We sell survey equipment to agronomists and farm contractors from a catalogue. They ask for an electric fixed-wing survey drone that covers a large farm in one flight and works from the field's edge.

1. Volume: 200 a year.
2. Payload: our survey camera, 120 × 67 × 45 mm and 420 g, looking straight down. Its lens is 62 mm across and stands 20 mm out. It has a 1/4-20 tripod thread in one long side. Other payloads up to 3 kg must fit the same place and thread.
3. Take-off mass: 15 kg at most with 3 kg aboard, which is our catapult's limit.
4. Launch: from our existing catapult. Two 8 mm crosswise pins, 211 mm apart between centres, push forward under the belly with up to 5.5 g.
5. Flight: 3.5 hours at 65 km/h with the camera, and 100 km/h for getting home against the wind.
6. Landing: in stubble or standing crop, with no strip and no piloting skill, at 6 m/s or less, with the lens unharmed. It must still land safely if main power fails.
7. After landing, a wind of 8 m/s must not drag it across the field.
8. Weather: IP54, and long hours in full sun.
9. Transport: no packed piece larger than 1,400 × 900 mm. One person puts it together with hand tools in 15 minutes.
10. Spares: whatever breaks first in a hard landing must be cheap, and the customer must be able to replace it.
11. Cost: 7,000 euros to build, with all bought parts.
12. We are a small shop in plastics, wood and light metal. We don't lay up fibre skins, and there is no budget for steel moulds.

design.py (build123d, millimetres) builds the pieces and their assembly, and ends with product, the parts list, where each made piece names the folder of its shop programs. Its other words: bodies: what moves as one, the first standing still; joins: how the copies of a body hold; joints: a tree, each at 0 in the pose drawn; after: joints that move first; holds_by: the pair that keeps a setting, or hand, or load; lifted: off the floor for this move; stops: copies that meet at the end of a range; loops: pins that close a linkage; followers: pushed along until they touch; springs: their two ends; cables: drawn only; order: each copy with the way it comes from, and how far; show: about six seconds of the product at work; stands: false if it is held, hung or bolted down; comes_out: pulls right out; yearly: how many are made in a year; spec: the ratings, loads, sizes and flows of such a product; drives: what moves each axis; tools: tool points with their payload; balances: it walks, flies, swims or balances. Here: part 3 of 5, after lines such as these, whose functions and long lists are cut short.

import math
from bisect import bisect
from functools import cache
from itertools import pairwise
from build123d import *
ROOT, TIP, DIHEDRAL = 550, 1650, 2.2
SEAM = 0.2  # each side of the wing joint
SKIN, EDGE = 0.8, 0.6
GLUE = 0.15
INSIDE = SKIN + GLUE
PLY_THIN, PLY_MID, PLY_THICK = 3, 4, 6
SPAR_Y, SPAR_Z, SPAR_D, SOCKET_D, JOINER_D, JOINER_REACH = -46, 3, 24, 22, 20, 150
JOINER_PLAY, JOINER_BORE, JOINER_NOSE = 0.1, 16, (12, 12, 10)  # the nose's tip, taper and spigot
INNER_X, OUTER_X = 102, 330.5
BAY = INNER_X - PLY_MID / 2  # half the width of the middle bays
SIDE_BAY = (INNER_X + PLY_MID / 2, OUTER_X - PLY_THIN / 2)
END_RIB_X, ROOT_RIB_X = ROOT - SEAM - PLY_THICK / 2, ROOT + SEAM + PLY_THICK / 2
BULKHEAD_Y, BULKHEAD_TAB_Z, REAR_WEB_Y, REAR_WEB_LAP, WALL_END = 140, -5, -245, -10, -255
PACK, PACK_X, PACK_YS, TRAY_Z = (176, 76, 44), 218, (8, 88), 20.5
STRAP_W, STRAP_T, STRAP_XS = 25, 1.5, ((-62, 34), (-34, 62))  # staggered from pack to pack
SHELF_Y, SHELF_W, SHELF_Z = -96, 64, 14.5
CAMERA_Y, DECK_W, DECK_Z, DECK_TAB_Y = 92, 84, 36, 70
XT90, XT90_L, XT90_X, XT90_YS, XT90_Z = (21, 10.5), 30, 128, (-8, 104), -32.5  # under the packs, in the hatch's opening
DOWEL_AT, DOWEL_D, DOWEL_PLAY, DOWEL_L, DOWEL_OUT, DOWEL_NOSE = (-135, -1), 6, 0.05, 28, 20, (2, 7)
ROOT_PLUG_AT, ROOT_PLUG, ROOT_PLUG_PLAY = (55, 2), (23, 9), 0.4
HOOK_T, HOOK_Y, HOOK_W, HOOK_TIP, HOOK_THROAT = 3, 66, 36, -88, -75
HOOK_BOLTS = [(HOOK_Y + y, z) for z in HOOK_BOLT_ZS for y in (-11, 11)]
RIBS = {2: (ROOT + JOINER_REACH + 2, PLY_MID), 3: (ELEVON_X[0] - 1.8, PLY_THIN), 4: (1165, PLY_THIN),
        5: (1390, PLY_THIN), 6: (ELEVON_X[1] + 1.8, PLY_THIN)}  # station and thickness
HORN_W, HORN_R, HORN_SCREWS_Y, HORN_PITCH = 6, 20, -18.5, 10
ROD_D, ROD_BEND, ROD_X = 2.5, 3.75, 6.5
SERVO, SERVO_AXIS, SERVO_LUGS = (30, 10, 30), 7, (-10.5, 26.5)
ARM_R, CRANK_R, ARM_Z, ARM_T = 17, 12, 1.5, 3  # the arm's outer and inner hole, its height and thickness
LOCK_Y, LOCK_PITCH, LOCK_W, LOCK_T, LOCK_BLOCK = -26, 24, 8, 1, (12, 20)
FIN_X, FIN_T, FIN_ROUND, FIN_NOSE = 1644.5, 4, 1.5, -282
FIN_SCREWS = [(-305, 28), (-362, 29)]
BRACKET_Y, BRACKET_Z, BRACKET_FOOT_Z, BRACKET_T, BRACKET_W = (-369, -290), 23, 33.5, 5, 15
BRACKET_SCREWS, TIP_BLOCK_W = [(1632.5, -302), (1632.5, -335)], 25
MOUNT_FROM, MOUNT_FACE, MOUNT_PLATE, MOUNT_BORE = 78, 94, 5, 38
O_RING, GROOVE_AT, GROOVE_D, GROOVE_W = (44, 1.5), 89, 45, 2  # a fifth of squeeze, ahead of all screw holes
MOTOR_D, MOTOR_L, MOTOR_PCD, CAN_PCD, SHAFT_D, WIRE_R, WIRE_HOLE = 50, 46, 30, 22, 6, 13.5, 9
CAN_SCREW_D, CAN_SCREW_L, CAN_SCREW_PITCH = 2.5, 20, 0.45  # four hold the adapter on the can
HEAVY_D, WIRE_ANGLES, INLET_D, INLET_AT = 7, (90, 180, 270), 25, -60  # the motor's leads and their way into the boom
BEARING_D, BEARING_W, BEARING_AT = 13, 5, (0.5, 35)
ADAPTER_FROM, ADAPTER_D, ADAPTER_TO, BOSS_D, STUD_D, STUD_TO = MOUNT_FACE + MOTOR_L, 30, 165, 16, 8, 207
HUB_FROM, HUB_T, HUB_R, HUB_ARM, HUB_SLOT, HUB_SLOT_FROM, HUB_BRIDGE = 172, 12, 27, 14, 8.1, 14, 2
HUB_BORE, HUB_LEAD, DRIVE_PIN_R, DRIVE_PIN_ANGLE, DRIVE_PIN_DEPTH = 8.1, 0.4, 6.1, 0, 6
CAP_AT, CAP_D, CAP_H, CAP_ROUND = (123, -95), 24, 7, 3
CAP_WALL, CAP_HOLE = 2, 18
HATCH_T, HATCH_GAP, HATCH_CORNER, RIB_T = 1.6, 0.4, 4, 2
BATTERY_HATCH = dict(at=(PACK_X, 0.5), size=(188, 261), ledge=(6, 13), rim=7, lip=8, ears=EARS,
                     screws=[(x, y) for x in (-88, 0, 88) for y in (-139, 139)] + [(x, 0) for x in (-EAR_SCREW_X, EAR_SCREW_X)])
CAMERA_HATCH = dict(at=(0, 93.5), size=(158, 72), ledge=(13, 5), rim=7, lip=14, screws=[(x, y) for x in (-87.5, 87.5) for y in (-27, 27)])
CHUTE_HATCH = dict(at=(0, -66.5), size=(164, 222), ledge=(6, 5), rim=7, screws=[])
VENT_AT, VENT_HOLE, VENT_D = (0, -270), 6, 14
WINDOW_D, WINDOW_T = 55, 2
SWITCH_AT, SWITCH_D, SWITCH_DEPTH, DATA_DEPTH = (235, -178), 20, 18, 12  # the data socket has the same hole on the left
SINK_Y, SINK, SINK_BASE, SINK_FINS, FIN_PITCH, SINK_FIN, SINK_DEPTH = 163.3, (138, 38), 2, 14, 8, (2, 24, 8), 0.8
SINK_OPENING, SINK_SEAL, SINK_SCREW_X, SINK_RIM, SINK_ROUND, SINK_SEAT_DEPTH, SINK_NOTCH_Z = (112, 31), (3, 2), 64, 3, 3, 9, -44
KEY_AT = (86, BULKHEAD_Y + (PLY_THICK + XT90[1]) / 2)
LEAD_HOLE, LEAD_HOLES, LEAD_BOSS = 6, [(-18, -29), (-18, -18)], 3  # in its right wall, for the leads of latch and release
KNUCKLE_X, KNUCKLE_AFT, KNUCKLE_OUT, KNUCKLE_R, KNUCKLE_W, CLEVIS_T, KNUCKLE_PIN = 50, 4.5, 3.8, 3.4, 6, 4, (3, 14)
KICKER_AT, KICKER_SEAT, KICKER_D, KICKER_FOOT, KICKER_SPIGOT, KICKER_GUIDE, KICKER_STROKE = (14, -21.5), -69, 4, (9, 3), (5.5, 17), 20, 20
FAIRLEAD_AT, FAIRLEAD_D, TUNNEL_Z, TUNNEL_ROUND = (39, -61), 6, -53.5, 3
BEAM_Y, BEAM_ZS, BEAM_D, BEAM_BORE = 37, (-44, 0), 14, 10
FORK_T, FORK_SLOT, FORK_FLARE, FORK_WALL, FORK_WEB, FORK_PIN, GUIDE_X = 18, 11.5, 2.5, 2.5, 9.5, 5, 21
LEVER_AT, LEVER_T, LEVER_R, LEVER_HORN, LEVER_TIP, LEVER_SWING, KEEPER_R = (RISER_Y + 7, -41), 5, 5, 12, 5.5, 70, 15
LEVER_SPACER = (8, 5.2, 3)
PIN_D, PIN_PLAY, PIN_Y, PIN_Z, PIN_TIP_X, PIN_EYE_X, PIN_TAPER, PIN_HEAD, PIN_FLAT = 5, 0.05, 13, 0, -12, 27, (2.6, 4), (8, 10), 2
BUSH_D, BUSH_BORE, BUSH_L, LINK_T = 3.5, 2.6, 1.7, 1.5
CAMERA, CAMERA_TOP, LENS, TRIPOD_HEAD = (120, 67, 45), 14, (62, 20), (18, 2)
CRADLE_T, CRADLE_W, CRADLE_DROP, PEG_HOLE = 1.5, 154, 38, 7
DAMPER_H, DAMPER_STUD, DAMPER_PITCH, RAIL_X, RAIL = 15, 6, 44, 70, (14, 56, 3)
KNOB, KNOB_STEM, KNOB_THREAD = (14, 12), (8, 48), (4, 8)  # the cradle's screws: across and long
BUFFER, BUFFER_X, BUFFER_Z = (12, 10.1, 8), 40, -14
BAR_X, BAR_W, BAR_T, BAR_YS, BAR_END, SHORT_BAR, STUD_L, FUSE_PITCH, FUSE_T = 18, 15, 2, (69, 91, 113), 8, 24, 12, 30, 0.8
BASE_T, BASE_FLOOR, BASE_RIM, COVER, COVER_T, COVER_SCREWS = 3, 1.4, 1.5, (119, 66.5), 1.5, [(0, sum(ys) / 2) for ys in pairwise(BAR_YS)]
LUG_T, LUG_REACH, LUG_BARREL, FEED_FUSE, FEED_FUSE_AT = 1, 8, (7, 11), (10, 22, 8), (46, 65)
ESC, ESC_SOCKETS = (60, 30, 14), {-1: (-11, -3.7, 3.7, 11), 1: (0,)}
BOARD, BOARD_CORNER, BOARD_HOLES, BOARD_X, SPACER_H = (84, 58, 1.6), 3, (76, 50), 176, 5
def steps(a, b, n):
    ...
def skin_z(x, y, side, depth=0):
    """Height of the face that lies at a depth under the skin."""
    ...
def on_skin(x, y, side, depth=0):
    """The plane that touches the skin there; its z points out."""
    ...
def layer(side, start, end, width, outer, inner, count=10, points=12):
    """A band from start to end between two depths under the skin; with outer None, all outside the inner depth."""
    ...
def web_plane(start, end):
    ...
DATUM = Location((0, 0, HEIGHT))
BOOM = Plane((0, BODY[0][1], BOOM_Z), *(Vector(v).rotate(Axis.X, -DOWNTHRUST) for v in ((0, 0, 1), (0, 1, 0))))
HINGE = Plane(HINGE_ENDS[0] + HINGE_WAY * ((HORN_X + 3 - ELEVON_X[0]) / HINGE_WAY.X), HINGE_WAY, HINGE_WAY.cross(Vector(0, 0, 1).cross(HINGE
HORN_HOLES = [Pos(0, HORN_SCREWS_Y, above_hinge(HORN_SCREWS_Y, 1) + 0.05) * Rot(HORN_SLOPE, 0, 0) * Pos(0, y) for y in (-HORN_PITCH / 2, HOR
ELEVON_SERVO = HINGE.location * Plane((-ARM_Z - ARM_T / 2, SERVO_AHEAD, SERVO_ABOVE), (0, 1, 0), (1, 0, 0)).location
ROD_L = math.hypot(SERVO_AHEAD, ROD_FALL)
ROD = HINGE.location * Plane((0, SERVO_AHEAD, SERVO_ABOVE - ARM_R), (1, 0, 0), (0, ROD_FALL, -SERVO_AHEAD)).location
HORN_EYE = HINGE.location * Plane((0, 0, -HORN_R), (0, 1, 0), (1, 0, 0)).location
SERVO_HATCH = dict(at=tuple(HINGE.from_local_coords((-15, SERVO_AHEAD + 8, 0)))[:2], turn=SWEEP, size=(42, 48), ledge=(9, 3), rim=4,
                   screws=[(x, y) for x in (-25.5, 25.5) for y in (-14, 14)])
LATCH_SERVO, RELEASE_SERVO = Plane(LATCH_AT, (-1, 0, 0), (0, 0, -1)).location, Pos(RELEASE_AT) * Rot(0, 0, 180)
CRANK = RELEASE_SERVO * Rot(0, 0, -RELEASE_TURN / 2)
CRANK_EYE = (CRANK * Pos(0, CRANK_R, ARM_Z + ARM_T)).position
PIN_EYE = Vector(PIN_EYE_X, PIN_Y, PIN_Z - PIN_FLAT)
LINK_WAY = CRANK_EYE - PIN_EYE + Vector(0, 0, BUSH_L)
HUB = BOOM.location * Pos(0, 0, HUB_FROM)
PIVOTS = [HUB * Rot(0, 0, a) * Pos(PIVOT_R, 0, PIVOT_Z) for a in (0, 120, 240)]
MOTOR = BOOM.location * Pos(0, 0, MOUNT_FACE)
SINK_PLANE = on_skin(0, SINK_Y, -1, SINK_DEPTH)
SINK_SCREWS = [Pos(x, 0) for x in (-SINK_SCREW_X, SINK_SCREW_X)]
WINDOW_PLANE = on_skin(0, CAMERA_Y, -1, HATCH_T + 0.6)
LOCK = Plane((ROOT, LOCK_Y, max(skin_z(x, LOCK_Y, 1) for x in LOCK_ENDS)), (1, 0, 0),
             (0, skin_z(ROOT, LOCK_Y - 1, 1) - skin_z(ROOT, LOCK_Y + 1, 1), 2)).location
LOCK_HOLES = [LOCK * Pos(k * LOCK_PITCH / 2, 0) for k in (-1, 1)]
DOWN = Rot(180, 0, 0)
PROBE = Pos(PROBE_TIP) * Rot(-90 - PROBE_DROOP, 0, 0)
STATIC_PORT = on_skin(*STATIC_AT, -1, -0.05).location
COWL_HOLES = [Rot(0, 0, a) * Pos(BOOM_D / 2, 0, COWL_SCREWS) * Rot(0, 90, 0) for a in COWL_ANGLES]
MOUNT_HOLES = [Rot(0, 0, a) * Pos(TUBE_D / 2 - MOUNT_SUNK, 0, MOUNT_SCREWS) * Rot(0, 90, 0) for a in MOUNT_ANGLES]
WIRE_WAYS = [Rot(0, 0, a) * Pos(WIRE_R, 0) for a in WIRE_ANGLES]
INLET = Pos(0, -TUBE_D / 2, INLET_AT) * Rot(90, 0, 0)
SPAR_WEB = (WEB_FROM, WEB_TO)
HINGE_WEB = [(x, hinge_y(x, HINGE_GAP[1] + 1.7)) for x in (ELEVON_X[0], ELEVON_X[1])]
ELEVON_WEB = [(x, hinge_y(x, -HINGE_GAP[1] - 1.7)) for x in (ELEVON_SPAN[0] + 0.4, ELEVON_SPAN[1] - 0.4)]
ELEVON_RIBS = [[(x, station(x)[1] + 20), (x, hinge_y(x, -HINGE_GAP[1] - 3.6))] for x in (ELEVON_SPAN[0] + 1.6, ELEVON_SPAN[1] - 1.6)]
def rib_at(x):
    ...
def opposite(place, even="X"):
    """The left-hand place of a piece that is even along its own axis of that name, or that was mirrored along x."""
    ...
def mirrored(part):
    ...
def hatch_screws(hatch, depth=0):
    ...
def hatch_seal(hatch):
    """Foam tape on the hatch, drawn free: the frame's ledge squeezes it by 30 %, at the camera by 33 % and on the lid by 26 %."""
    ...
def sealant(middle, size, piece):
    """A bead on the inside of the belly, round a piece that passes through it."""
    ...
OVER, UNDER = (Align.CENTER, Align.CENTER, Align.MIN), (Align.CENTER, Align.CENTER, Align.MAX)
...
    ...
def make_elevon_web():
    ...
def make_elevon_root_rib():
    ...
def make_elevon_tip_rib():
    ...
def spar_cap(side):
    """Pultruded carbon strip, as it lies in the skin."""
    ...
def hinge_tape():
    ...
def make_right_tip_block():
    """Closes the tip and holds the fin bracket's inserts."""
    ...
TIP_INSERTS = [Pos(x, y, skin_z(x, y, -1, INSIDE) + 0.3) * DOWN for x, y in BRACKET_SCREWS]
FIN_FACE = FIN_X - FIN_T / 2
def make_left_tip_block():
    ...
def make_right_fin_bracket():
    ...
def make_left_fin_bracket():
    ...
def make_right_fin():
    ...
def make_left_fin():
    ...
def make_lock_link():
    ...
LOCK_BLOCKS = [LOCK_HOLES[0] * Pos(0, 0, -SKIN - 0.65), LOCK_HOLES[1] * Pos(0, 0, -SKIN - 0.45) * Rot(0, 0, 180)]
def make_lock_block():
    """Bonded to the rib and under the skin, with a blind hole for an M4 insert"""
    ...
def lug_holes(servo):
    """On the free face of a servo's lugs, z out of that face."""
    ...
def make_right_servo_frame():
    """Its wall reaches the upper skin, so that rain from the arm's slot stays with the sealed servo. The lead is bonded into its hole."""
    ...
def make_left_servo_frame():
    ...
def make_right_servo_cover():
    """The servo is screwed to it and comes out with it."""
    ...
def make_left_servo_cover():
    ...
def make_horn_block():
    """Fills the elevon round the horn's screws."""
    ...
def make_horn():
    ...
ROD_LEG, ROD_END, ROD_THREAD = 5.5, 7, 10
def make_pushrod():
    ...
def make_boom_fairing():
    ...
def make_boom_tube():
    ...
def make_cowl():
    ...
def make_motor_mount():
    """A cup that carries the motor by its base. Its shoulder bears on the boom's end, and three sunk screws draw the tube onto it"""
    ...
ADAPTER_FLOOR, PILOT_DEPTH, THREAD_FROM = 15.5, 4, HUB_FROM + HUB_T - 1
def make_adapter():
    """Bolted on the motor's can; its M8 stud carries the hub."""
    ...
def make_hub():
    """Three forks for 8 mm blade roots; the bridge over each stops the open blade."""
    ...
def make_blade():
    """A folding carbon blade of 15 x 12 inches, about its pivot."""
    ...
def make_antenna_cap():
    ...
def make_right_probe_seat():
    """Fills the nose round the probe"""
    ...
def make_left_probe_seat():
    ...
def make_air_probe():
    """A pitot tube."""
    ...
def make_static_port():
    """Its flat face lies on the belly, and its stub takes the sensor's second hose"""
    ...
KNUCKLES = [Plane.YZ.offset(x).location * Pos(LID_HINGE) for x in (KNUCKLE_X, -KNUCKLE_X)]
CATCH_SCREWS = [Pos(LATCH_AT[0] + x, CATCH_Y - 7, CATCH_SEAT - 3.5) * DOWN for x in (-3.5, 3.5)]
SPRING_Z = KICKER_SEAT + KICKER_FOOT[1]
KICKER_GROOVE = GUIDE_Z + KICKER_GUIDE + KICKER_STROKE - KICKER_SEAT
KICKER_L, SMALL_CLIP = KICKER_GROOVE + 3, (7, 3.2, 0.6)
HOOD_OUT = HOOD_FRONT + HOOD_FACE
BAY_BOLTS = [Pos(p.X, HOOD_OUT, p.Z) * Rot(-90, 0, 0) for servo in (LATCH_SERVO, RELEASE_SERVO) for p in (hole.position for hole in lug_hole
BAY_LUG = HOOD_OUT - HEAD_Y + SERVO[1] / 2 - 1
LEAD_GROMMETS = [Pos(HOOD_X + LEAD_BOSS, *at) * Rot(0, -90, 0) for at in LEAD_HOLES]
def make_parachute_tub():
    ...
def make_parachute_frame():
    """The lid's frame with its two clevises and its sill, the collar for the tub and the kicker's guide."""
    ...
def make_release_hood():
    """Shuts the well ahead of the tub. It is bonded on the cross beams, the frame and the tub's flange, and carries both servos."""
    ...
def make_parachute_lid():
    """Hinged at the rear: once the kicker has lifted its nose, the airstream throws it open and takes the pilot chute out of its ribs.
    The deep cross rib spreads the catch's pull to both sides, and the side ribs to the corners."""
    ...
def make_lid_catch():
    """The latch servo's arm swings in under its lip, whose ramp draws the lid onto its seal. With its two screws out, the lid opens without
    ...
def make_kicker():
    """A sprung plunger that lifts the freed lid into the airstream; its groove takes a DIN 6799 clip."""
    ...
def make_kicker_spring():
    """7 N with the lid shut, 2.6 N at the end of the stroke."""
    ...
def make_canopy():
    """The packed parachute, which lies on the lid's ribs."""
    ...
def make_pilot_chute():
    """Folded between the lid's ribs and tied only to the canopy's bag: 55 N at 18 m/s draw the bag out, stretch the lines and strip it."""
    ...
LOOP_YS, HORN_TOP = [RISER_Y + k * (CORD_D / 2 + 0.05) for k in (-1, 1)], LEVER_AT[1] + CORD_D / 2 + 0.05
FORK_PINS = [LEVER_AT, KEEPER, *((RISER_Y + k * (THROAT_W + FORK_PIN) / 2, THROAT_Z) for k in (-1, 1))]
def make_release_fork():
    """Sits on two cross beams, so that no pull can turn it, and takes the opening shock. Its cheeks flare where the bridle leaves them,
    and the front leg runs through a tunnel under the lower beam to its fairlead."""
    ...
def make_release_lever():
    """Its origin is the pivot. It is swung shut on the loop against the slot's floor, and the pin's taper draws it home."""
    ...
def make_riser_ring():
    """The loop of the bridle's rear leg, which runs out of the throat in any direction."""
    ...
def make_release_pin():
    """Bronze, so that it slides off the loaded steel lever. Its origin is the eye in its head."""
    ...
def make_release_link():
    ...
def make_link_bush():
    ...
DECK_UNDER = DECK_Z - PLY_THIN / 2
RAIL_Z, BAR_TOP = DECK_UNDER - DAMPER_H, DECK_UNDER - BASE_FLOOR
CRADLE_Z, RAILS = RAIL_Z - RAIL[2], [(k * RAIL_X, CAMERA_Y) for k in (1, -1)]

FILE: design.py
FRONT_LUG_Z = BAR_TOP - BAR_T - FUSE_T - LUG_BARREL[0] / 2
COVER_Z = BAR_TOP - STUD_L - 0.4
LONG_BAR, SHORT_BAR_AT = BAR_YS[-1] - BAR_YS[0] + 2 * BAR_END, (BAR_X + FUSE_PITCH, BAR_YS[-1] + BAR_END - SHORT_BAR / 2)
CRADLE_REAR, CRADLE_FRONT = CAMERA_Y - CAMERA[1] / 2, CAMERA_Y + CAMERA[1] / 2
TRIPOD_Z, CRADLE_WINDOW = CAMERA_TOP - CAMERA[2] / 2, (0, CAMERA_Y - 2, 100, 42)
CRADLE_HOLES = [*((*at, PEG_HOLE) for at in DAMPERS), *((*at, 4.5) for at in RAILS)]


def make_damper_rail():
    """Stays on two dampers, so that they are never turned; its middle hole takes a self-clinching M4 nut."""
    with BuildPart() as rail:
        with BuildSketch():
            RectangleRounded(*RAIL[:2], 3)
            cut_holes((0, 0, 5.4), *((0, k * DAMPER_PITCH / 2, 3.4) for k in (-1, 1)))
        extrude(amount=RAIL[2])
    return rail.part


def make_cradle_screw():
    """Its knurled head lies below the camera's body, where two fingers reach it. Its origin is its shoulder."""
    with BuildPart() as knob:
        Cylinder(KNOB_THREAD[0] / 2, KNOB_THREAD[1], align=OVER)
        chamfer(knob.edges().sort_by(Axis.Z)[-1], 0.5)
        Cylinder(KNOB_STEM[0] / 2, KNOB_STEM[1], align=UNDER)
        with Locations((0, 0, -KNOB_STEM[1])):
            Cylinder(KNOB[0] / 2, KNOB[1], align=UNDER)
    return knob.part


def make_camera_cradle():
    """Comes out with the camera: the dampers' nuts locate it on the rails, and two thumb screws hold it. Its flange has the hole for the 1/4-20 tripod screw."""
    with BuildPart() as cradle:
        with BuildSketch(Plane.YZ) as section:
            Polygon((CRADLE_REAR, CRADLE_Z - CRADLE_T), (CRADLE_FRONT, CRADLE_Z - CRADLE_T), (CRADLE_FRONT, CRADLE_Z - CRADLE_DROP),
                    (CRADLE_FRONT + CRADLE_T, CRADLE_Z - CRADLE_DROP), (CRADLE_FRONT + CRADLE_T, CRADLE_Z), (CRADLE_REAR, CRADLE_Z), align=None)
            for out in (0, CRADLE_T):
                fillet(section.vertices().sort_by_distance((CRADLE_FRONT + out, CRADLE_Z - CRADLE_T + out))[0], CRADLE_T + out)
        extrude(amount=CRADLE_W / 2, both=True)
        with BuildSketch(Plane.XY.offset(CRADLE_Z)):
            for x, y, d in CRADLE_HOLES:
                with Locations((x, y)):
                    Circle(d / 2)
            with Locations(CRADLE_WINDOW[:2]):
                RectangleRounded(*CRADLE_WINDOW[2:], CRADLE_WINDOW[3] / 3)
        extrude(amount=-CRADLE_T, mode=Mode.SUBTRACT)
        with Locations(Pos(0, CRADLE_FRONT, TRIPOD_Z) * Rot(90, 0, 0)):
            Hole(3.3, 5)
    return cradle.part


def copper_bar(length, holes):
    """The holes take self-clinching M5 studs."""
    with BuildPart() as bar:
        with BuildSketch():
            RectangleRounded(BAR_W, length, 2)
            cut_holes(*((0, y, 5) for y in holes))
        extrude(amount=BAR_T / 2, both=True)
    return bar.part


def make_bus_bar():
    return copper_bar(LONG_BAR, [y - BAR_YS[1] for y in BAR_YS])


def make_short_bar():
    return copper_bar(SHORT_BAR, [SHORT_BAR / 2 - BAR_END])


def make_bus_base():
    """Its pockets hold the bars against the spanner, and its wall parts plus from minus and carries the cover."""
    bars = [((BAR_X, BAR_YS[1]), LONG_BAR), (SHORT_BAR_AT, SHORT_BAR)]
    with BuildPart() as base:
        with BuildSketch(Plane.XY.offset(DECK_UNDER)):
            for (x, y), length in bars:
                with Locations((0, y)):
                    RectangleRounded(2 * (x + BASE_RIM) + BAR_W, length + 2 * BASE_RIM, 3)
        extrude(amount=-BASE_T)
        with BuildSketch(Plane.XY.offset(BAR_TOP)):
            for (x, y), length in bars:
                with Locations((x, y), (-x, y)):
                    RectangleRounded(BAR_W + 2 * GLUE, length + 2 * GLUE, 2)
        extrude(amount=-BASE_T, mode=Mode.SUBTRACT)
        with BuildSketch(Plane.XY.offset(COVER_Z)):
            with Locations((0, BAR_YS[1])):
                Rectangle(RIB_T, LONG_BAR)
            with Locations(*COVER_SCREWS):
                Circle(4)
        extrude(amount=BAR_TOP - COVER_Z)
        with Locations(*((*spot, COVER_Z) for spot in COVER_SCREWS)):
            Cylinder(2, 5.4, align=OVER, mode=Mode.SUBTRACT)
    return base.part


def make_bus_cover():
    """Shuts in all bare metal of the bus. Its walls stand on the deck and stop the camera's cradle after 2.7 mm."""
    (wide, long), middle = COVER, BAR_YS[1]
    notches = [*((k * BAR_X, middle - long / 2, 12, 6) for k in (-1, 1)), (FEED_FUSE_AT[0], middle - long / 2, FEED_FUSE[0] + 1, 6), *((k * wide / 2, middle, 6, 14) for k in (-1, 1)),
               (SHORT_BAR_AT[0], middle + long / 2, 11, 6), (6 - SHORT_BAR_AT[0], middle + long / 2, 25, 6)]
    with BuildPart() as cover:
        with BuildSketch(Plane.XY.offset(COVER_Z - COVER_T)):
            with Locations((0, middle)):
                RectangleRounded(wide, long, 4)
            cut_holes(*((*spot, 3.4) for spot in COVER_SCREWS))
        extrude(amount=DECK_UNDER - COVER_Z + COVER_T)
        with BuildSketch(Plane.XY.offset(COVER_Z)):
            with Locations((0, middle)):
                RectangleRounded(wide - 2 * COVER_T, long - 2 * COVER_T, 4 - COVER_T)
        extrude(amount=20, mode=Mode.SUBTRACT)
        for x, y, *size in notches:
            with Locations((x, y, COVER_Z + 1.5)):
                Box(*size, 20, align=OVER, mode=Mode.SUBTRACT)
    return cover.part


def make_cooling_plate():
    """The nose's hatch. The motor controller lies on its back and comes out with it, with 26 mm at each end for its plugs and leads; its fins stand in the airstream."""
    with BuildPart() as plate:
        with BuildSketch():
            RectangleRounded(*SINK, SINK_ROUND)
        extrude(amount=-SINK_BASE)
        with Locations(*SINK_SCREWS):
            Hole(1.7)
        with GridLocations(FIN_PITCH, 0, SINK_FINS, 1):
            Box(*SINK_FIN, align=OVER)
    return plate.part


def sink_opening(more):
    with BuildSketch(Plane.XY.offset(-SINK_BASE)) as opening:
        RectangleRounded(*(size + 2 * more for size in SINK_OPENING), 2 + more)
    return opening.sketch

def make_cooling_seat():
    """Gives the cooling plate a flat bed in the curved nose, with a rebate that squeezes its seal by 30 % and two M3 inserts."""
    with BuildPart() as seat:
        with BuildSketch():
            RectangleRounded(*(size + 2 * SINK_RIM for size in SINK), SINK_ROUND + SINK_RIM)
        extrude(amount=-SINK_SEAT_DEPTH)
        add(SINK_PLANE.to_local_coords(layer(-1, (-SINK[0], SINK_Y), (SINK[0], SINK_Y), SINK[1] + 20, None, INSIDE)), mode=Mode.SUBTRACT)
        with BuildSketch():
            RectangleRounded(*SINK, SINK_ROUND)
        extrude(amount=-SINK_SEAT_DEPTH)
        with BuildSketch():
            RectangleRounded(*(size + 2 * HATCH_GAP for size in SINK), SINK_ROUND)
        extrude(amount=-SINK_BASE, mode=Mode.SUBTRACT)
        extrude(sink_opening(SINK_SEAL[0] + 0.3), amount=-0.7 * SINK_SEAL[1], mode=Mode.SUBTRACT)
        extrude(sink_opening(0), amount=-SINK_SEAT_DEPTH, mode=Mode.SUBTRACT)
        with Locations(*SINK_SCREWS):
            Hole(2, SINK_BASE + 5.4)
    return seat.part


def make_cooling_seal():
    with BuildPart() as seal:
        extrude(sink_opening(SINK_SEAL[0]), amount=-SINK_SEAL[1])
        extrude(sink_opening(0), amount=-SINK_SEAL[1], mode=Mode.SUBTRACT)
    return seal.part


def make_power_board():
    with BuildPart() as board:
        with BuildSketch():
            RectangleRounded(*BOARD[:2], BOARD_CORNER)
            with GridLocations(*BOARD_HOLES, 2, 2):
                Circle(1.6, mode=Mode.SUBTRACT)
        extrude(amount=BOARD[2])
    return board.part


# ---- Bought parts
HEADS = {"ISO7380": {3: (5.7, 1.65), 4: (7.6, 2.2), 5: (9.5, 2.75)}, "ISO4762": {2: (3.8, 2), 2.5: (4.5, 2.5), 3: (5.5, 3), 4: (7, 4)},
         "ISO10642": {3: (6.72, 1.86), 4: (8.96, 2.48)}, "ISO7045": {4: (8, 3.1)}, "TAPPING": {2.2: (4.2, 1.83)}}


@cache
def screw(standard, d, length):
    across, high = HEADS[standard][d]
    r, top = across / 2, 0 if standard == "ISO10642" else high
    head = {"ISO10642": [(d / 2, -high), (r, 0)], "ISO4762": [(d / 2, 0), (r, 0), (r, 0.9 * high), (r - 0.1 * high, high)],
            "ISO7380": [(d / 2, 0), (r, 0), (r, 0.15 * high), (0.85 * r, 0.55 * high), (0.45 * r, high)]}
    pan = [(d / 2, 0), (r, 0), (r, 0.5 * high), (0.65 * r, high)]
    with BuildPart() as part:
        with BuildSketch(Plane.XZ):
            Polygon((0, -length), (0.38 * d, -length), (d / 2, 0.12 * d - length), *head.get(standard, pan), (0, top), align=None)
        revolve(axis=Axis.Z)
        with BuildSketch(Plane.XY.offset(top)):
            if standard in head:
                RegularPolygon(d / 3, 6, major_radius=False)
            else:
                Rectangle(d, d / 4)
                Rectangle(d / 4, d)
        extrude(amount=-0.55 * high, mode=Mode.SUBTRACT)
    return part.part


@cache
def nut(d, flats, high, collar=0):
    with BuildPart() as part:
        with BuildSketch():
            RegularPolygon(flats / 2, 6, major_radius=False)
        extrude(amount=high)
        if collar:
            Cylinder(0.45 * flats, high + collar, align=OVER)
        Hole(d / 2)
    return part.part


@cache
def tube(outside, bore, length, align=OVER):
    with BuildPart() as part:
        Cylinder(outside / 2, length, align=align)
        if bore:
            Hole(bore / 2)
    return part.part


@cache
def dowel(d, length):
    with BuildPart() as part:
        Cylinder(d / 2, length, align=OVER)
        chamfer(part.edges().filter_by(GeomType.CIRCLE), d / 10)
    return part.part


@cache
def unit(length, width, high, corner=2, sockets=()):
    """A cased unit, with its sockets (x, width) in the side toward -y."""
    with BuildPart() as part:
        with BuildSketch():
            RectangleRounded(length, width, corner)
        extrude(amount=high)
        for x, wide in sockets:
            with Locations((x, -width / 2, high / 2)):
                Box(wide, 8, 4, mode=Mode.SUBTRACT)
    return part.part


def make_battery():
    with BuildPart() as pack:
        Box(*PACK, align=UNDER)
        fillet(pack.edges().filter_by(Axis.Z), 5)
        chamfer(pack.edges().group_by(Axis.Z)[0], 1.5)
    return pack.part


def make_strap():
    with BuildPart() as strap:
        with BuildSketch(Plane.YZ):
            RectangleRounded(PACK[1] + 2 * STRAP_T, PACK[2] + PLY_THIN + 2 * STRAP_T, STRAP_T + 0.5)
            Rectangle(PACK[1], PACK[2] + PLY_THIN, mode=Mode.SUBTRACT)
        extrude(amount=STRAP_W / 2, both=True)
    return strap.part


def keyed(size, length, mouth=0):
    """A connector's housing along z, keyed by two bevelled corners; a socket has a mouth of that depth."""
    with BuildPart() as housing:
        with BuildSketch() as face:
            Rectangle(*size)
            chamfer(face.vertices().group_by(Axis.X)[-1], 2)
        extrude(amount=-length)
        if mouth:
            with BuildSketch():
                offset(face.sketch, -1.2, kind=Kind.INTERSECTION)
            extrude(amount=-mouth, mode=Mode.SUBTRACT)
    return housing.part


def plug(size, length, nose, play=0):
    """With play, its nose is bevelled and carries no load."""
    with BuildPart() as body:
        with BuildSketch() as face:
            Rectangle(*size)
            chamfer(face.vertices().group_by(Axis.X)[-1], 2)
        extrude(amount=length)
        with BuildSketch():
            offset(face.sketch, -1.2 - play, kind=Kind.INTERSECTION)
        extrude(amount=-nose)
        if play:
            chamfer(body.edges().group_by(Axis.Z)[0], 2 * play)
    return body.part


def make_motor_controller():
    """Its five heavy leads end in 5.5 mm bullet plugs."""
    with BuildPart() as case:
        add(unit(*ESC))
        with Locations(*(Pos(hand * ESC[0] / 2, y, ESC[2] - 4) * Rot(0, hand * 90, 0) for hand, ys in ESC_SOCKETS.items() for y in ys)):
            Hole(2.75, 8)
    return case.part


SWITCH_TABS = [(x, y) for y in (4, -4) for x in (-4, 4)]


def make_main_switch():
    with BuildPart() as switch:
        Cylinder(SWITCH_D / 2 + 2.5, 2, align=OVER)
        Cylinder(SWITCH_D / 2 - 1, 6, align=OVER)
        fillet(switch.edges().sort_by(Axis.Z)[-1], 3)
        Cylinder(SWITCH_D / 2, SWITCH_DEPTH, align=UNDER)
        with Locations(*SWITCH_TABS):
            Box(4.8, 0.8, SWITCH_DEPTH + 7, align=UNDER)
    return switch.part


def make_data_socket():
    """With its screw cap on."""
    with BuildPart() as socket:
        Cylinder(SWITCH_D / 2 + 2.5, 2, align=OVER)
        Cylinder(SWITCH_D / 2, 6, align=OVER)
        chamfer(socket.edges().sort_by(Axis.Z)[-1], 1)
        Cylinder(SWITCH_D / 2, DATA_DEPTH, align=UNDER)
    return socket.part


def make_clinch_nut():
    with BuildPart() as clinch:
        Cylinder(3.95, 2, align=OVER)
        Cylinder(2.7, 0.9, align=UNDER)
        Hole(2)
    return clinch.part


def make_buffer():
    with BuildPart() as buffer:
        Cone(BUFFER[1] / 2, BUFFER[0] / 2, BUFFER[2], align=UNDER)
    return buffer.part


def make_stud():
    with BuildPart() as stud:
        Cylinder(2.5, STUD_L, align=OVER)
        chamfer(stud.edges().sort_by(Axis.Z)[-1], 0.6)
    return stud.part


def make_servo_case():
    long, thick, high = SERVO
    with BuildPart() as case:
        with Locations((long / 2 - SERVO_AXIS, 0)):
            Box(long, thick, high, align=UNDER)
        fillet(case.edges().filter_by(Axis.Z), 1)
        with BuildSketch(Plane.XZ):
            with Locations((sum(SERVO_LUGS) / 2, -high / 2)):
                SlotCenterToCenter(SERVO_LUGS[1] - SERVO_LUGS[0], 6)
            cut_holes(*((x, -high / 2, 2.4) for x in SERVO_LUGS))
        extrude(amount=1, both=True)
        Hole(2.55, 8)
    return case.part


def make_servo_arm():
    """The output shaft with its 25-tooth spline and the arm on it."""
    with BuildPart() as arm:
        with BuildSketch(Plane.XY.offset(ARM_Z)):
            Circle(4.5)
            with Locations((0, ARM_R / 2)):
                SlotCenterToCenter(ARM_R, 6, rotation=90)
            cut_holes((0, ARM_R, 2.6), (0, CRANK_R, 2.6))
        extrude(amount=ARM_T)
        with Locations((0, 0, ARM_Z)):
            Cylinder(2.5, ARM_Z + 7.9, align=UNDER)
    return arm.part


def make_ball_socket():
    with BuildPart() as socket:
        Cylinder(4, 3, rotation=(0, 90, 0))
        with Locations(Pos(0, -3) * Rot(90, 0, 0)):
            Cylinder(1.5, 3, align=OVER)
        with Locations(Pos(0, 1 - ROD_END) * Rot(90, 0, 0)):
            Cylinder(2.3, ROD_THREAD - 1, align=OVER)
            with Locations((0, 0, 0.6)):
                Cylinder(ROD_D / 2, ROD_THREAD, align=OVER, mode=Mode.SUBTRACT)
        Sphere(2.55, mode=Mode.SUBTRACT)
    return socket.part


def make_ball():
    with BuildPart() as ball:
        Sphere(2.5)
        Cylinder(1.6, ROD_X - HORN_W / 2, align=UNDER)
        split(bisect_by=Plane.XY.offset(2), keep=Keep.BOTTOM)
        Hole(1.05)
    return ball.part


def make_stator():
    """Base, bearing tube and the twelve wound teeth."""
    with BuildPart() as stator:
        Cylinder(22, 8, align=OVER)
        Cylinder(8.5, BEARING_AT[1] + BEARING_W, align=OVER)
        with BuildSketch(Plane.XY.offset(14)):
            Circle(20.5)
            with PolarLocations(17, 12):
                Rectangle(10, 2, mode=Mode.SUBTRACT)
        extrude(amount=22)
        Hole(BEARING_D / 2 - 1)
        with Locations((0, 0, BEARING_AT[0] + BEARING_W), (0, 0, BEARING_AT[1] + 10)):
            Cylinder((BEARING_D - 0.01) / 2, 10, align=UNDER, mode=Mode.SUBTRACT)
        with PolarLocations(MOTOR_PCD / 2, 4, 45):
            Hole(2, 8)
        with Locations(*WIRE_WAYS):
            Hole(HEAVY_D / 2 + 0.1, 8)
    return stator.part


CLIP_T, CAN_T = 0.7, 5


def make_rotor():
    """Can, magnets and shaft. Cooling air enters its spoked front, passes the teeth and leaves behind the can."""
    with BuildPart() as rotor:
        with Locations((0, 0, MOTOR_L)):
            Cylinder(MOTOR_D / 2, MOTOR_L - 12, align=UNDER)
        chamfer(rotor.edges().sort_by(Axis.Z)[-1], 3)
        with Locations((0, 0, MOTOR_L - CAN_T)):
            Cylinder(21, MOTOR_L, align=UNDER, mode=Mode.SUBTRACT)
            Cylinder(4, MOTOR_L - CAN_T - BEARING_AT[1] - BEARING_W, align=UNDER)
        with Locations((0, 0, -1.5)):
            Cylinder(SHAFT_D / 2, MOTOR_L + 4.5, align=OVER)
        with Locations((0, 0, BEARING_AT[0])):
            add(tube(8, 5, CLIP_T + 0.05, UNDER), mode=Mode.SUBTRACT)
        with Locations((0, 0, MOTOR_L)), PolarLocations(CAN_PCD / 2, 4, 45):
            Hole(CAN_SCREW_D / 2, CAN_T)
        with BuildSketch(Plane.XY.offset(MOTOR_L)):
            Circle(20.5)
            Circle(ADAPTER_D / 2, mode=Mode.SUBTRACT)
            with PolarLocations(18, 6):
                Rectangle(10, 3, mode=Mode.SUBTRACT)
        extrude(amount=-CAN_T, mode=Mode.SUBTRACT)
    return rotor.part


def e_clip(outside, groove, thick):
    with BuildPart() as clip:
        with BuildSketch():
            Circle(outside / 2)
            Circle(groove / 2, mode=Mode.SUBTRACT)
            Rectangle(outside, 0.82 * groove, align=(Align.MIN, Align.CENTER), mode=Mode.SUBTRACT)
        extrude(amount=thick)
    return clip.part


def make_o_ring():
    with BuildPart() as ring:
        Torus(sum(O_RING) / 2, O_RING[1] / 2)
    return ring.part


@cache
def grommet(hole, bore, length=MOUNT_PLATE - 0.5, squeeze=0.1):
    with BuildPart() as sleeve:
        Cylinder(hole / 2 + squeeze, length, align=OVER)
        Cylinder(hole / 2 + 0.7, 1.5, align=UNDER)
        Hole(bore / 2)
    return sleeve.part


def thumb_screw(d, length, across, high):
    with BuildPart() as knob:
        Cylinder(across / 2, high, align=OVER)
        chamfer(knob.edges().sort_by(Axis.Z)[-1], 0.8)
        with PolarLocations(across / 2 + 0.2, 16):
            Hole(0.6, high)
        Cylinder(d / 2, length, align=UNDER)
    return knob.part


def make_camera():
    """Looks down; its tripod socket faces forward."""
    with BuildPart() as camera:
        Box(*CAMERA, align=UNDER)
        fillet(camera.edges(), 4)
        Cylinder(LENS[0] / 2, CAMERA[2] + LENS[1], align=UNDER)
        with Locations((0, 0, -CAMERA[2] - LENS[1])):
            Hole(14, 3)
        with Locations(Pos(0, CAMERA[1] / 2, -CAMERA[2] / 2) * Rot(90, 0, 0)):
            Hole(3.175, 7)
    return camera.part


def make_damper():
    with BuildPart() as damper:
        Cylinder(5, DAMPER_H)
        Cylinder(1.5, DAMPER_H + 2 * DAMPER_STUD)
    return damper.part


def bolt_on(body):
    """A fuse or sensor of MIDI size, for M5 studs."""
    with BuildPart() as fuse:
        with BuildSketch():
            RectangleRounded(12, FUSE_PITCH + 11, 2)
            cut_holes(*((0, k * FUSE_PITCH / 2, 5.5) for k in (-1, 1)))
        extrude(amount=FUSE_T)
        Box(*body, align=OVER)
    return fuse.part


def make_cable_lug():
    """For an M5 stud."""
    across, long = LUG_BARREL
    with BuildPart() as lug:
        with BuildSketch():
            Circle(5)
            Rectangle(across - 1, LUG_REACH + 1, align=(Align.CENTER, Align.MIN))
            cut_holes((0, 0, 5.3))
        extrude(amount=LUG_T)
        with Locations(Pos(0, LUG_REACH, across / 2 + 0.1) * Rot(-90, 0, 0)):
            add(tube(across, across - 2, long))
    return lug.part


def at(place, part):
    return DATUM * place * part


def pair(places, part, even="X"):
    """The copies on the right, then those on the left."""
    places = places if isinstance(places, list) else [places]
    return [at(place, part) for place in places + [opposite(place, even) for place in places]]


def right(part):
    return at(Location(), part)


left = right
SHELF_UNDER = SHELF_Z - PLY_THIN / 2
PACK_TOP = TRAY_Z - PLY_THIN / 2
ACROSS = Plane.YZ.location
XT90_PLACES = [Pos(XT90_X, y, XT90_Z) * ACROSS for y in XT90_YS]
KEY_PLACE = Pos(*KEY_AT, skin_z(KEY_AT[0], KEY_AT[1] - XT90[1] / 2, -1) - 1) * DOWN
SWITCH = on_skin(*SWITCH_AT, -1, -0.05).location
BUFFERS = [Pos(x, y, BUFFER_Z) * Rot(turn, 0, 0) for y, turn in ((HOOD_OUT, 90), (BULKHEAD_Y - PLY_THICK / 2, -90)) for x in (BUFFER_X, -BUFFER_X)]
CONTROLLER = SINK_PLANE.location * Pos(0, 0, -SINK_BASE) * DOWN
SERVOS = [ELEVON_SERVO, opposite(ELEVON_SERVO, "Y"), LATCH_SERVO, RELEASE_SERVO]
ARMS = [ELEVON_SERVO * Rot(0, 0, 180), opposite(ELEVON_SERVO * Rot(0, 0, 180)), LATCH_SERVO * Rot(0, 0, 180), CRANK]
LUG_SCREWS = [*lug_holes(ELEVON_SERVO), *map(opposite, lug_holes(ELEVON_SERVO))]
LINK_PLACE = Plane((CRANK_EYE + PIN_EYE) / 2, LINK_WAY, (0, 0, 1)).location
LINK_EYES = [Pos(CRANK_EYE), Pos(PIN_EYE) * DOWN]
CAP_PLACE = on_skin(*CAP_AT, 1).location
SENSOR, SENSOR_AT = (14, 28, 10), (319, 108)  # under the front tray, beside the pack
HOOK_PLACE = rib_at(SIDE_BAY[0] + HOOK_T / 2)
# Plus on the right and minus on the left: two studs with lugs, then the fuse or the sensor on the third and the fourth, which has a lug too
STUDS = [(k * x, y) for k in (1, -1) for x, y in (*((BAR_X, y) for y in BAR_YS), (SHORT_BAR_AT[0], BAR_YS[-1]))]
STUD_FACES = [Pos(x, y, BAR_TOP - BAR_T - (FUSE_T if y == BAR_YS[-1] else 0)) * DOWN * Rot(0, 0, turn) for (x, y), turn in zip(STUDS, (0, -90, 0, 180, 0, 90, 0, 180))]
LUGS = [face for k, face in enumerate(STUD_FACES) if k % 4 != 2]
FUSE_PLACE = Pos(BAR_X + FUSE_PITCH / 2, BAR_YS[-1], BAR_TOP - BAR_T) * DOWN * Rot(0, 0, 90)
AUTOPILOT_SOCKETS = steps(-32.5, 32.5, 5)
SCREWED = [(BATTERY_HATCH, 0), (BATTERY_HATCH, 1), (SERVO_HATCH, 0), (SERVO_HATCH, 1), (CAMERA_HATCH, 0)]  # each hatch and its hand


def hatch_fixings(depth):
    return [opposite(place) if hand else place for hatch, hand in SCREWED for place in hatch_screws(hatch, depth)]


def on_shelf(x, drop=0):
    return Pos(x, SHELF_Y, SHELF_UNDER - drop) * Rot(0, 180, 0)


if __name__ == "__main__":
    battery_seal = hatch_seal(BATTERY_HATCH)
    hook_sealant = sealant((SIDE_BAY[0] + HOOK_T, HOOK_Y), (2 * HOOK_T, HOOK_W + 10), HOOK_PLACE * make_launch_hook())
    assembly = Compound(children=[
        right(make_upper_shell()),  # Upper shell-1
        right(make_lower_shell()),  # Lower shell-1
        right(joining_strip(*BODY_STRIP)),  # Right body strip-1
        left(mirrored(joining_strip(*BODY_STRIP))),  # Left body strip-1
        right(make_upper_middle_lining()),  # Upper middle lining-1
        right(make_lower_middle_lining()),  # Lower middle lining-1
        right(tail_lining(1)),  # Upper tail lining-1
        right(tail_lining(-1)),  # Lower tail lining-1
        right(make_upper_side_lining()),  # Right upper side lining-1
        left(mirrored(make_upper_side_lining())),  # Left upper side lining-1
        right(make_lower_side_lining()),  # Right lower side lining-1
        left(mirrored(make_lower_side_lining())),  # Left lower side lining-1
        right(outer_lining(1)),  # Right upper outer lining-1
        left(mirrored(outer_lining(1))),  # Left upper outer lining-1
        right(outer_lining(-1)),  # Right lower outer lining-1
        left(mirrored(outer_lining(-1))),  # Left lower outer lining-1
        at(Pos(0, SPAR_Y, SPAR_Z) * ACROSS, tube(SPAR_D, JOINER_D, 2 * (ROOT - SEAM), Align.CENTER)),  # Main spar-1
        *pair(rib_at(INNER_X), make_inner_wall(), "Z"),  # Inner wall
        *pair(rib_at(OUTER_X), make_outer_wall(), "Z"),  # Outer wall
        *pair(rib_at(END_RIB_X), make_end_rib(), "Z"),  # End rib
        at(web_plane(*BULKHEAD).location, make_bulkhead()),  # Bulkhead-1
        at(web_plane(*REAR_WEB).location, make_rear_web()),  # Rear web-1
        *pair([Pos(SIDE_BAY_X, y, TRAY_Z) for y in PACK_YS], make_battery_tray(), "Z"),  # Battery tray
        *pair(Pos(SIDE_BAY_X, SHELF_Y, SHELF_Z), make_shelf(), "Z"),  # Shelf
        at(Pos(0, 0, DECK_Z), make_camera_deck()),  # Camera deck-1
        *pair(web_plane(*TRAY_RIBS[0]).location, make_rear_tray_rib(), "Z"),  # Rear tray rib
        *pair(web_plane(*TRAY_RIBS[1]).location, make_front_tray_rib(), "Z"),  # Front tray rib
        at(web_plane(*DECK_RIB).location, make_deck_rib()),  # Deck rib-1
        *pair(HOOK_PLACE, make_launch_hook(), "Z"),  # Launch hook
        right(hook_sealant),  # Right hook sealant-1
        left(mirrored(hook_sealant)),  # Left hook sealant-1
        *pair([Pos(SIDE_BAY[0] + HOOK_T, *bolt) * ACROSS for bolt in HOOK_BOLTS], screw("ISO7380", 4, 16)),  # Hook screw
        *pair([Pos(BAY, *bolt) * ACROSS * DOWN for bolt in HOOK_BOLTS], tube(9, 4.3, 0.8)),  # Hook washer
        *pair([Pos(BAY - 0.8, *bolt) * ACROSS * DOWN for bolt in HOOK_BOLTS], nut(4, 7, 3.2, 1.8)),  # Hook nut
        at(BATTERY_PLANE.location, make_right_battery_frame()),  # Right battery frame-1
        at(opposite(BATTERY_PLANE.location), make_left_battery_frame()),  # Left battery frame-1
        right(battery_seal),  # Right battery seal-1
        left(mirrored(battery_seal)),  # Left battery seal-1
        at(BATTERY_PLANE.location, make_right_battery_hatch()),  # Right battery hatch-1
        at(opposite(BATTERY_PLANE.location), make_left_battery_hatch()),  # Left battery hatch-1
        right(make_camera_frame()),  # Camera frame-1
        right(hatch_seal(CAMERA_HATCH)),  # Camera seal-1
        right(make_camera_hatch()),  # Camera hatch-1
        at(WINDOW_PLANE.location * Pos(0, 0, -0.05), tube(WINDOW_D, 0, WINDOW_T, UNDER)),  # Window-1
        at(on_skin(*VENT_AT, -1, SKIN + 0.05).location, tube(VENT_D, 0, 0.5, UNDER)),  # Vent-1
        *[at(place, tube(4, 3, 4, UNDER)) for place in hatch_fixings(HATCH_T + 0.05)],  # Hatch insert
        *[at(place, screw("ISO7380", 3, 6)) for place in hatch_fixings(0)],  # Hatch screw
        *pair(CAP_PLACE, make_antenna_cap()),  # Antenna cap
        *pair(CAP_PLACE, tube(CAP_D - 2 * CAP_WALL - 1, 0, CAP_H - CAP_WALL - 0.1)),  # Satellite antenna
        right(make_right_probe_seat()),  # Right probe seat-1
        left(make_left_probe_seat()),  # Left probe seat-1
        *pair(PROBE, make_air_probe()),  # Air probe
        *pair(STATIC_PORT, make_static_port()),  # Static port

        at(BOOM.location, make_boom_tube()),  # Boom tube-1
        right(make_boom_fairing()),  # Boom fairing-1
        at(BOOM.location, make_cowl()),  # Cowl-1
        *[at(BOOM.location * hole, screw("ISO10642", 3, 8)) for hole in COWL_HOLES],  # Cowl screw
        at(BOOM.location, make_motor_mount()),  # Motor mount-1
        *[at(BOOM.location * hole, screw("ISO10642", 3, 6)) for hole in MOUNT_HOLES],  # Mount screw
        at(BOOM.location * Pos(0, 0, GROOVE_AT), make_o_ring()),  # Mount seal-1
        *[at(MOTOR * way * Pos(0, 0, -MOUNT_PLATE), grommet(WIRE_HOLE, HEAVY_D)) for way in WIRE_WAYS],  # Grommet
        at(BOOM.location * INLET * DOWN, grommet(INLET_D, INLET_D - 4, 6)),  # Boom grommet-1
        *[at(MOTOR * Pos(0, 0, -MOUNT_PLATE) * spot * DOWN, screw("ISO4762", 4, 12)) for spot in PolarLocations(MOTOR_PCD / 2, 4, 45)],  # Motor screw
        at(MOTOR, make_stator()),  # Motor stator-1
        at(MOTOR, make_rotor()),  # Motor rotor-1
        *[at(MOTOR * Pos(0, 0, z), tube(BEARING_D, 8.3, BEARING_W)) for z in BEARING_AT],  # Bearing outer ring
        *[at(MOTOR * Pos(0, 0, z), tube(8.2, SHAFT_D, BEARING_W)) for z in BEARING_AT],  # Bearing inner ring
        at(MOTOR * Pos(0, 0, BEARING_AT[0] - CLIP_T), e_clip(11, 5, CLIP_T)),  # Shaft clip-1
        at(BOOM.location, make_adapter()),  # Adapter-1
        *[at(BOOM.location * Pos(0, 0, ADAPTER_FROM + ADAPTER_FLOOR) * spot, screw("ISO4762", CAN_SCREW_D, CAN_SCREW_L)) for spot in PolarLocations(CAN_PCD / 2, 4, 45)],  # Adapter screw
        at(HUB * Rot(0, 0, DRIVE_PIN_ANGLE) * Pos(DRIVE_PIN_R, 0, -4), dowel(2, 10)),  # Drive pin-1
        at(HUB, make_hub()),  # Hub-1
        at(HUB * Pos(0, 0, HUB_T), tube(16, 8.4, 1.6)),  # Hub washer-1
        at(HUB * Pos(0, 0, HUB_T + 1.6), nut(STUD_D, 13, 6.8, 2.4)),  # Hub nut-1
        *[at(pivot, blade) for blade in [make_blade()] for pivot in PIVOTS],  # Blade
        *[at(pivot * Rot(90, 0, 0) * Pos(0, 0, HUB_ARM / 2), screw("ISO7380", 3, 20)) for pivot in PIVOTS],  # Blade screw
        *[at(pivot * Rot(-90, 0, 0) * Pos(0, 0, HUB_ARM / 2), nut(3, 5.5, 2.4, 1.6)) for pivot in PIVOTS],  # Blade nut

        right(make_right_upper_skin()),  # Right upper skin-1
        right(make_right_lower_skin()),  # Right lower skin-1
        left(make_left_upper_skin()),  # Left upper skin-1
        left(make_left_lower_skin()),  # Left lower skin-1
        right(joining_strip(*PANEL_STRIP)),  # Right panel strip-1
        left(mirrored(joining_strip(*PANEL_STRIP))),  # Left panel strip-1
        *pair(rib_at(ROOT_RIB_X), make_root_rib(), "Z"),  # Root rib
        *pair(rib_at(RIBS[2][0]), make_socket_rib(), "Z"),  # Socket rib
        *pair(rib_at(RIBS[3][0]), make_elevon_bay_rib(), "Z"),  # Elevon bay rib
        *pair(rib_at(RIBS[4][0]), make_servo_rib(), "Z"),  # Servo rib
        *pair(rib_at(RIBS[5][0]), make_outer_rib(), "Z"),  # Outer rib
        *pair(rib_at(RIBS[6][0]), make_tip_rib(), "Z"),  # Tip rib
        *pair(web_plane(*SPAR_WEB).location, make_spar_web(), "Z"),  # Spar web
        *pair(web_plane(*HINGE_WEB).location, make_hinge_web(), "Z"),  # Hinge web
        right(spar_cap(1)),  # Right upper spar cap-1
        right(spar_cap(-1)),  # Right lower spar cap-1
        left(mirrored(spar_cap(1))),  # Left upper spar cap-1
        left(mirrored(spar_cap(-1))),  # Left lower spar cap-1
        right(make_nose_foam()),  # Right nose foam-1
        right(make_tail_foam()),  # Right tail foam-1
        left(mirrored(make_nose_foam())),  # Left nose foam-1
        left(mirrored(make_tail_foam())),  # Left tail foam-1
        right(make_right_joiner_box()),  # Right joiner box-1
        left(make_left_joiner_box()),  # Left joiner box-1
        *pair(Pos(ROOT + SEAM, SPAR_Y, SPAR_Z) * ACROSS, tube(SOCKET_D, JOINER_D, JOINER_REACH + 4)),  # Joiner socket
        *pair(Pos(ROOT, SPAR_Y, SPAR_Z) * ACROSS, tube(JOINER_D - JOINER_PLAY, JOINER_BORE, 2 * JOINER_REACH, Align.CENTER)),  # Joiner
        *pair(Pos(ROOT - JOINER_REACH, SPAR_Y, SPAR_Z) * ACROSS * DOWN, make_joiner_nose()),  # Joiner nose
        *pair(Pos(ROOT - DOWEL_OUT, *DOWEL_AT) * ACROSS, make_locating_pin()),  # Locating pin
        *pair(Pos(ROOT - SEAM, *DOWEL_AT) * ACROSS, make_pin_bush()),  # Pin bush
        *pair(Pos(ROOT - SEAM, *ROOT_PLUG_AT) * ACROSS, keyed(ROOT_PLUG, 14, 7), "Y"),  # Root socket
        *pair(Pos(ROOT + SEAM, *ROOT_PLUG_AT) * ACROSS, plug(ROOT_PLUG, 12, 7, ROOT_PLUG_PLAY), "Y"),  # Root plug
        *pair(LOCK, make_lock_link()),  # Lock link
        *pair(LOCK_BLOCKS, make_lock_block(), "Y"),  # Lock block
        *pair(LOCK_BLOCKS, tube(5, 4, 5, UNDER)),  # Lock insert
        *pair(LOCK_HOLES[0] * Pos(0, 0, LOCK_T), thumb_screw(4, 8, 12, 5)),  # Lock knob
        *pair(LOCK_HOLES[1] * Pos(0, 0, LOCK_T), screw("ISO7045", 4, 8)),  # Shear screw
        right(make_right_tip_block()),  # Right tip block-1
        left(make_left_tip_block()),  # Left tip block-1
        *pair(TIP_INSERTS, tube(4, 3, 4, UNDER)),  # Tip insert
        right(make_right_fin_bracket()),  # Right fin bracket-1
        left(make_left_fin_bracket()),  # Left fin bracket-1
        *pair([Pos(*spot, BRACKET_FOOT_Z) * DOWN for spot in BRACKET_SCREWS], screw("ISO7380", 3, 8)),  # Bracket screw
        *pair([Pos(FIN_FACE, *spot) * ACROSS for spot in FIN_SCREWS], tube(5, 4, 5, UNDER)),  # Fin insert
        at(Pos(FIN_X, 0), make_right_fin()),  # Right fin-1
        at(Pos(-FIN_X, 0), make_left_fin()),  # Left fin-1
        *pair([Pos(FIN_FACE + FIN_T, *spot) * ACROSS for spot in FIN_SCREWS], screw("ISO10642", 4, 10)),  # Fin screw

        right(make_right_elevon_top()),  # Right elevon top-1
        right(make_right_elevon_bottom()),  # Right elevon bottom-1
        left(make_left_elevon_top()),  # Left elevon top-1
        left(make_left_elevon_bottom()),  # Left elevon bottom-1
        *pair(web_plane(*ELEVON_WEB).location, make_elevon_web(), "Z"),  # Elevon web
        *pair(web_plane(*ELEVON_RIBS[0]).location, make_elevon_root_rib(), "Z"),  # Elevon root rib
        *pair(web_plane(*ELEVON_RIBS[1]).location, make_elevon_tip_rib(), "Z"),  # Elevon tip rib
        right(hinge_tape()),  # Right hinge tape-1

        left(mirrored(hinge_tape())),  # Left hinge tape-1
        *pair(HINGE.location, make_horn_block()),  # Horn block
        *pair(HINGE.location, make_horn()),  # Horn
        *pair([HINGE.location * hole for hole in HORN_HOLES], screw("TAPPING", 2.2, 16)),  # Horn screw
        right(make_right_servo_frame()),  # Right servo frame-1
        left(make_left_servo_frame()),  # Left servo frame-1
        right(make_right_servo_cover()),  # Right servo cover-1
        left(make_left_servo_cover()),  # Left servo cover-1
        *[at(place, case) for case in [make_servo_case()] for place in SERVOS],  # Servo case
        *[at(place, arm) for arm in [make_servo_arm()] for place in ARMS],  # Servo arm
        *[at(place, screw("TAPPING", 2.2, 6.5)) for place in LUG_SCREWS],  # Servo screw
        *pair(ROD, make_pushrod(), "Z"),  # Pushrod
        *pair(ROD * Pos(-ARM_T / 2 - 0.2, 0) * Rot(0, -90, 0), tube(5, ROD_D, 3)),  # Rod keeper
        *pair(ROD * Pos(ROD_X, ROD_L), make_ball_socket(), "Z"),  # Ball socket
        *pair(HORN_EYE * Pos(0, 0, ROD_X), make_ball()),  # Ball
        *pair(HORN_EYE * Pos(0, 0, ROD_X + 2), screw("ISO4762", 2, 16)),  # Ball screw
        *pair(HORN_EYE * Pos(0, 0, -HORN_W / 2) * DOWN, nut(2, 4, 1.6, 0.6)),  # Ball nut

        right(make_parachute_frame()),  # Parachute frame-1
        right(make_parachute_tub()),  # Parachute tub-1
        right(make_release_hood()),  # Release hood-1
        *[at(place, grommet(LEAD_HOLE, 3, LEAD_BOSS, squeeze=0.35)) for place in LEAD_GROMMETS],  # Hood grommet
        at(LID_PLANE.location, make_parachute_lid()),  # Parachute lid-1
        right(make_lid_catch()),  # Lid catch-1
        *[at(place, screw("TAPPING", 2.2, 9.5)) for place in CATCH_SCREWS],  # Catch screw
        *[at(place * Pos(0, 0, -KNUCKLE_PIN[1] / 2), dowel(*KNUCKLE_PIN)) for place in KNUCKLES],  # Hinge pin
        right(hatch_seal(CHUTE_HATCH)),  # Lid seal-1
        at(Pos(*KICKER_AT, KICKER_SEAT), make_kicker()),  # Kicker-1
        at(Pos(*KICKER_AT, SPRING_Z), make_kicker_spring()),  # Kicker spring-1
        at(Pos(*KICKER_AT, KICKER_SEAT + KICKER_GROOVE), e_clip(*SMALL_CLIP)),  # Kicker clip-1
        *[at(place, screw("ISO4762", 2, 35)) for place in BAY_BOLTS],  # Servo bolt
        *[at(place * Pos(0, 0, -BAY_LUG - 2) * DOWN, nut(2, 4, 1.6, 0.6)) for place in BAY_BOLTS],  # Servo nut
        right(make_canopy()),  # Canopy-1
        right(make_pilot_chute()),  # Pilot chute-1
        *[at(Pos(0, BEAM_Y, z) * ACROSS, tube(BEAM_D, BEAM_BORE, 2 * SIDE_BAY[0], Align.CENTER)) for z in BEAM_ZS],  # Cross beam
        at(ACROSS, make_release_fork()),  # Release fork-1
        *[at(Pos(-FORK_T / 2, *spot) * ACROSS, dowel(FORK_PIN, FORK_T)) for spot in FORK_PINS],  # Fork pin
        at(Pos(-FORK_T / 2, *FAIRLEAD_AT) * ACROSS, dowel(FAIRLEAD_D, FORK_T)),  # Fairlead-1
        at(Pos(0, *LEVER_AT) * ACROSS, make_release_lever()),  # Release lever-1
        *pair(Pos(LEVER_T / 2 + 0.1, *LEVER_AT) * ACROSS, tube(*LEVER_SPACER)),  # Lever spacer
        at(Plane((PIN_EYE_X, PIN_Y, PIN_Z), (0, 0, -1), (-1, 0, 0)).location, make_release_pin()),  # Release pin-1
        at(Pos(0, LOOP_YS[0], HORN_TOP) * Rot(90, 0, 0), make_riser_ring()),  # Riser ring-1
        at(LINK_PLACE, make_release_link()),  # Release link-1
        *[at(eye, bush) for bush in [make_link_bush()] for eye in LINK_EYES],  # Link bush
        *[at(eye * Pos(0, 0, BUSH_L), screw("ISO4762", 2.5, 8)) for eye in LINK_EYES],  # Link screw
        at(Pos(CRANK_EYE) * DOWN * Pos(0, 0, ARM_T), nut(2.5, 5, 2, 0.75)),  # Link nut-1

        *pair([Pos(PACK_X, y, PACK_TOP) for y in PACK_YS], make_battery()),  # Battery
        *pair([Pos(PACK_X + x, y, PACK_TOP + (PLY_THIN - PACK[2]) / 2) for y, xs in zip(PACK_YS, STRAP_XS) for x in xs], make_strap()),  # Battery strap
        *pair(XT90_PLACES, keyed(XT90, XT90_L, 9), "Y"),  # Battery socket
        *pair(XT90_PLACES, plug(XT90, 10, 9), "Y"),  # Battery plug
        right(make_bus_base()),  # Bus base-1
        *pair(Pos(BAR_X, BAR_YS[1], BAR_TOP - BAR_T / 2), make_bus_bar()),  # Bus bar
        *pair(Pos(*SHORT_BAR_AT, BAR_TOP - BAR_T / 2), make_short_bar()),  # Short bar
        *[at(Pos(*spot, BAR_TOP) * DOWN, stud) for stud in [make_stud()] for spot in STUDS],  # Stud
        at(FUSE_PLACE, bolt_on((12, 14, 7))),  # Main fuse-1
        at(opposite(FUSE_PLACE), bolt_on((14, 16, 9))),  # Current sensor-1
        *[at(place, lug) for lug in [make_cable_lug()] for place in LUGS],  # Cable lug
        *[at(face * Pos(0, 0, 0 if k % 4 == 2 else LUG_T), nut(5, 8, 4.7, 1.5)) for k, face in enumerate(STUD_FACES)],  # Stud nut
        right(make_bus_cover()),  # Bus cover-1
        *[at(Pos(*spot, COVER_Z) * DOWN, tube(4, 3, 4, UNDER)) for spot in COVER_SCREWS],  # Cover insert
        *[at(Pos(*spot, COVER_Z - COVER_T) * DOWN, screw("ISO7380", 3, 6)) for spot in COVER_SCREWS],  # Cover screw
        at(SWITCH, make_main_switch()),  # Main switch-1
        at(opposite(SWITCH), make_data_socket()),  # Data socket-1
        at(Pos(*FEED_FUSE_AT, DECK_UNDER) * DOWN, unit(*FEED_FUSE)),  # Feed fuse-1
        at(KEY_PLACE, keyed(XT90, 24, 9)),  # Arming socket-1
        at(KEY_PLACE, plug(XT90, 10, 9)),  # Arming key-1
        right(sealant((KEY_AT[0], KEY_AT[1] + 2), (XT90[0] + 6, XT90[1] + 4), KEY_PLACE * keyed(XT90, 24))),  # Socket sealant-1
        at(SINK_PLANE.location, make_cooling_seat()),  # Cooling seat-1
        at(SINK_PLANE.location, make_cooling_seal()),  # Cooling seal-1
        at(SINK_PLANE.location, make_cooling_plate()),  # Cooling plate-1
        *[at(SINK_PLANE.location * spot * Pos(0, 0, -SINK_BASE), tube(4, 3, 4, UNDER)) for spot in SINK_SCREWS],  # Plate insert
        *[at(SINK_PLANE.location * spot, screw("ISO7380", 3, 6)) for spot in SINK_SCREWS],  # Plate screw
        at(CONTROLLER, make_motor_controller()),  # Motor controller-1
        at(on_shelf(BOARD_X, SPACER_H), make_power_board()),  # Power board-1
        *[at(Pos(*spot, SHELF_UNDER), tube(6, 3.2, SPACER_H, UNDER)) for spot in BOARD_SCREWS],  # Board spacer
        *[at(Pos(*spot, SHELF_UNDER - SPACER_H - BOARD[2]) * DOWN, screw("ISO7380", 3, 16)) for spot in BOARD_SCREWS],  # Board screw
        *[at(Pos(*spot, SHELF_UNDER + PLY_THIN), nut(3, 5.5, 2.4, 1.6)) for spot in BOARD_SCREWS],  # Board nut
        at(on_shelf(245), unit(30, 55, 16)),  # Reserve pack-1
        at(on_shelf(286), unit(28, 45, 14, 5)),  # Beacon-1
        at(on_shelf(-178), unit(70, 36, 3)),  # Autopilot pad-1
        at(on_shelf(-178, 3), unit(85, 44, 13, 4, tuple((x, 10) for x in AUTOPILOT_SOCKETS))),  # Autopilot-1
        at(on_shelf(-248), unit(38, 52, 12, 2, ((-8, 10), (9, 10)))),  # Satellite receiver-1
        at(on_shelf(-291), unit(30, 57, 13, 2, ((0, 10),))),  # Radio-1
        at(Pos(-OUTER_X - PLY_THIN / 2, -223, -4.5) * Rot(0, -90, 0), unit(8, 40, 2)),  # Radio antenna-1
        *pair(Pos(*SENSOR_AT, PACK_TOP) * DOWN, unit(*SENSOR)),  # Airspeed sensor
        *[at(Pos(*spot, RAIL_Z + DAMPER_H / 2), damper) for damper in [make_damper()] for spot in DAMPERS],  # Damper
        *[at(Pos(*spot, z) * turn, nut(3, 5.5, 2.4)) for z, turn in ((DECK_UNDER + PLY_THIN, Rot()), (CRADLE_Z, DOWN)) for spot in DAMPERS],  # Damper nut
        *pair(Pos(*RAILS[0], CRADLE_Z), make_damper_rail()),  # Damper rail
        *pair(Pos(*RAILS[0], RAIL_Z), make_clinch_nut()),  # Rail nut
        *pair(Pos(*RAILS[0], CRADLE_Z - CRADLE_T), make_cradle_screw()),  # Cradle screw
        *[at(place, buffer) for buffer in [make_buffer()] for place in BUFFERS],  # Buffer
        right(make_camera_cradle()),  # Camera cradle-1
        at(Pos(0, CAMERA_Y, CAMERA_TOP), make_camera()),  # Camera-1
        at(Pos(0, CRADLE_FRONT + CRADLE_T, TRIPOD_Z) * Rot(-90, 0, 0), thumb_screw(6.35, 7, *TRIPOD_HEAD)),  # Tripod screw-1
    ])


# ---- The product
GREY, BLACK, DARK = "#9da2b0 paint", "#1c1d20 plastic", "#4a4d55 paint"
HANDS = ("Right", "Left")
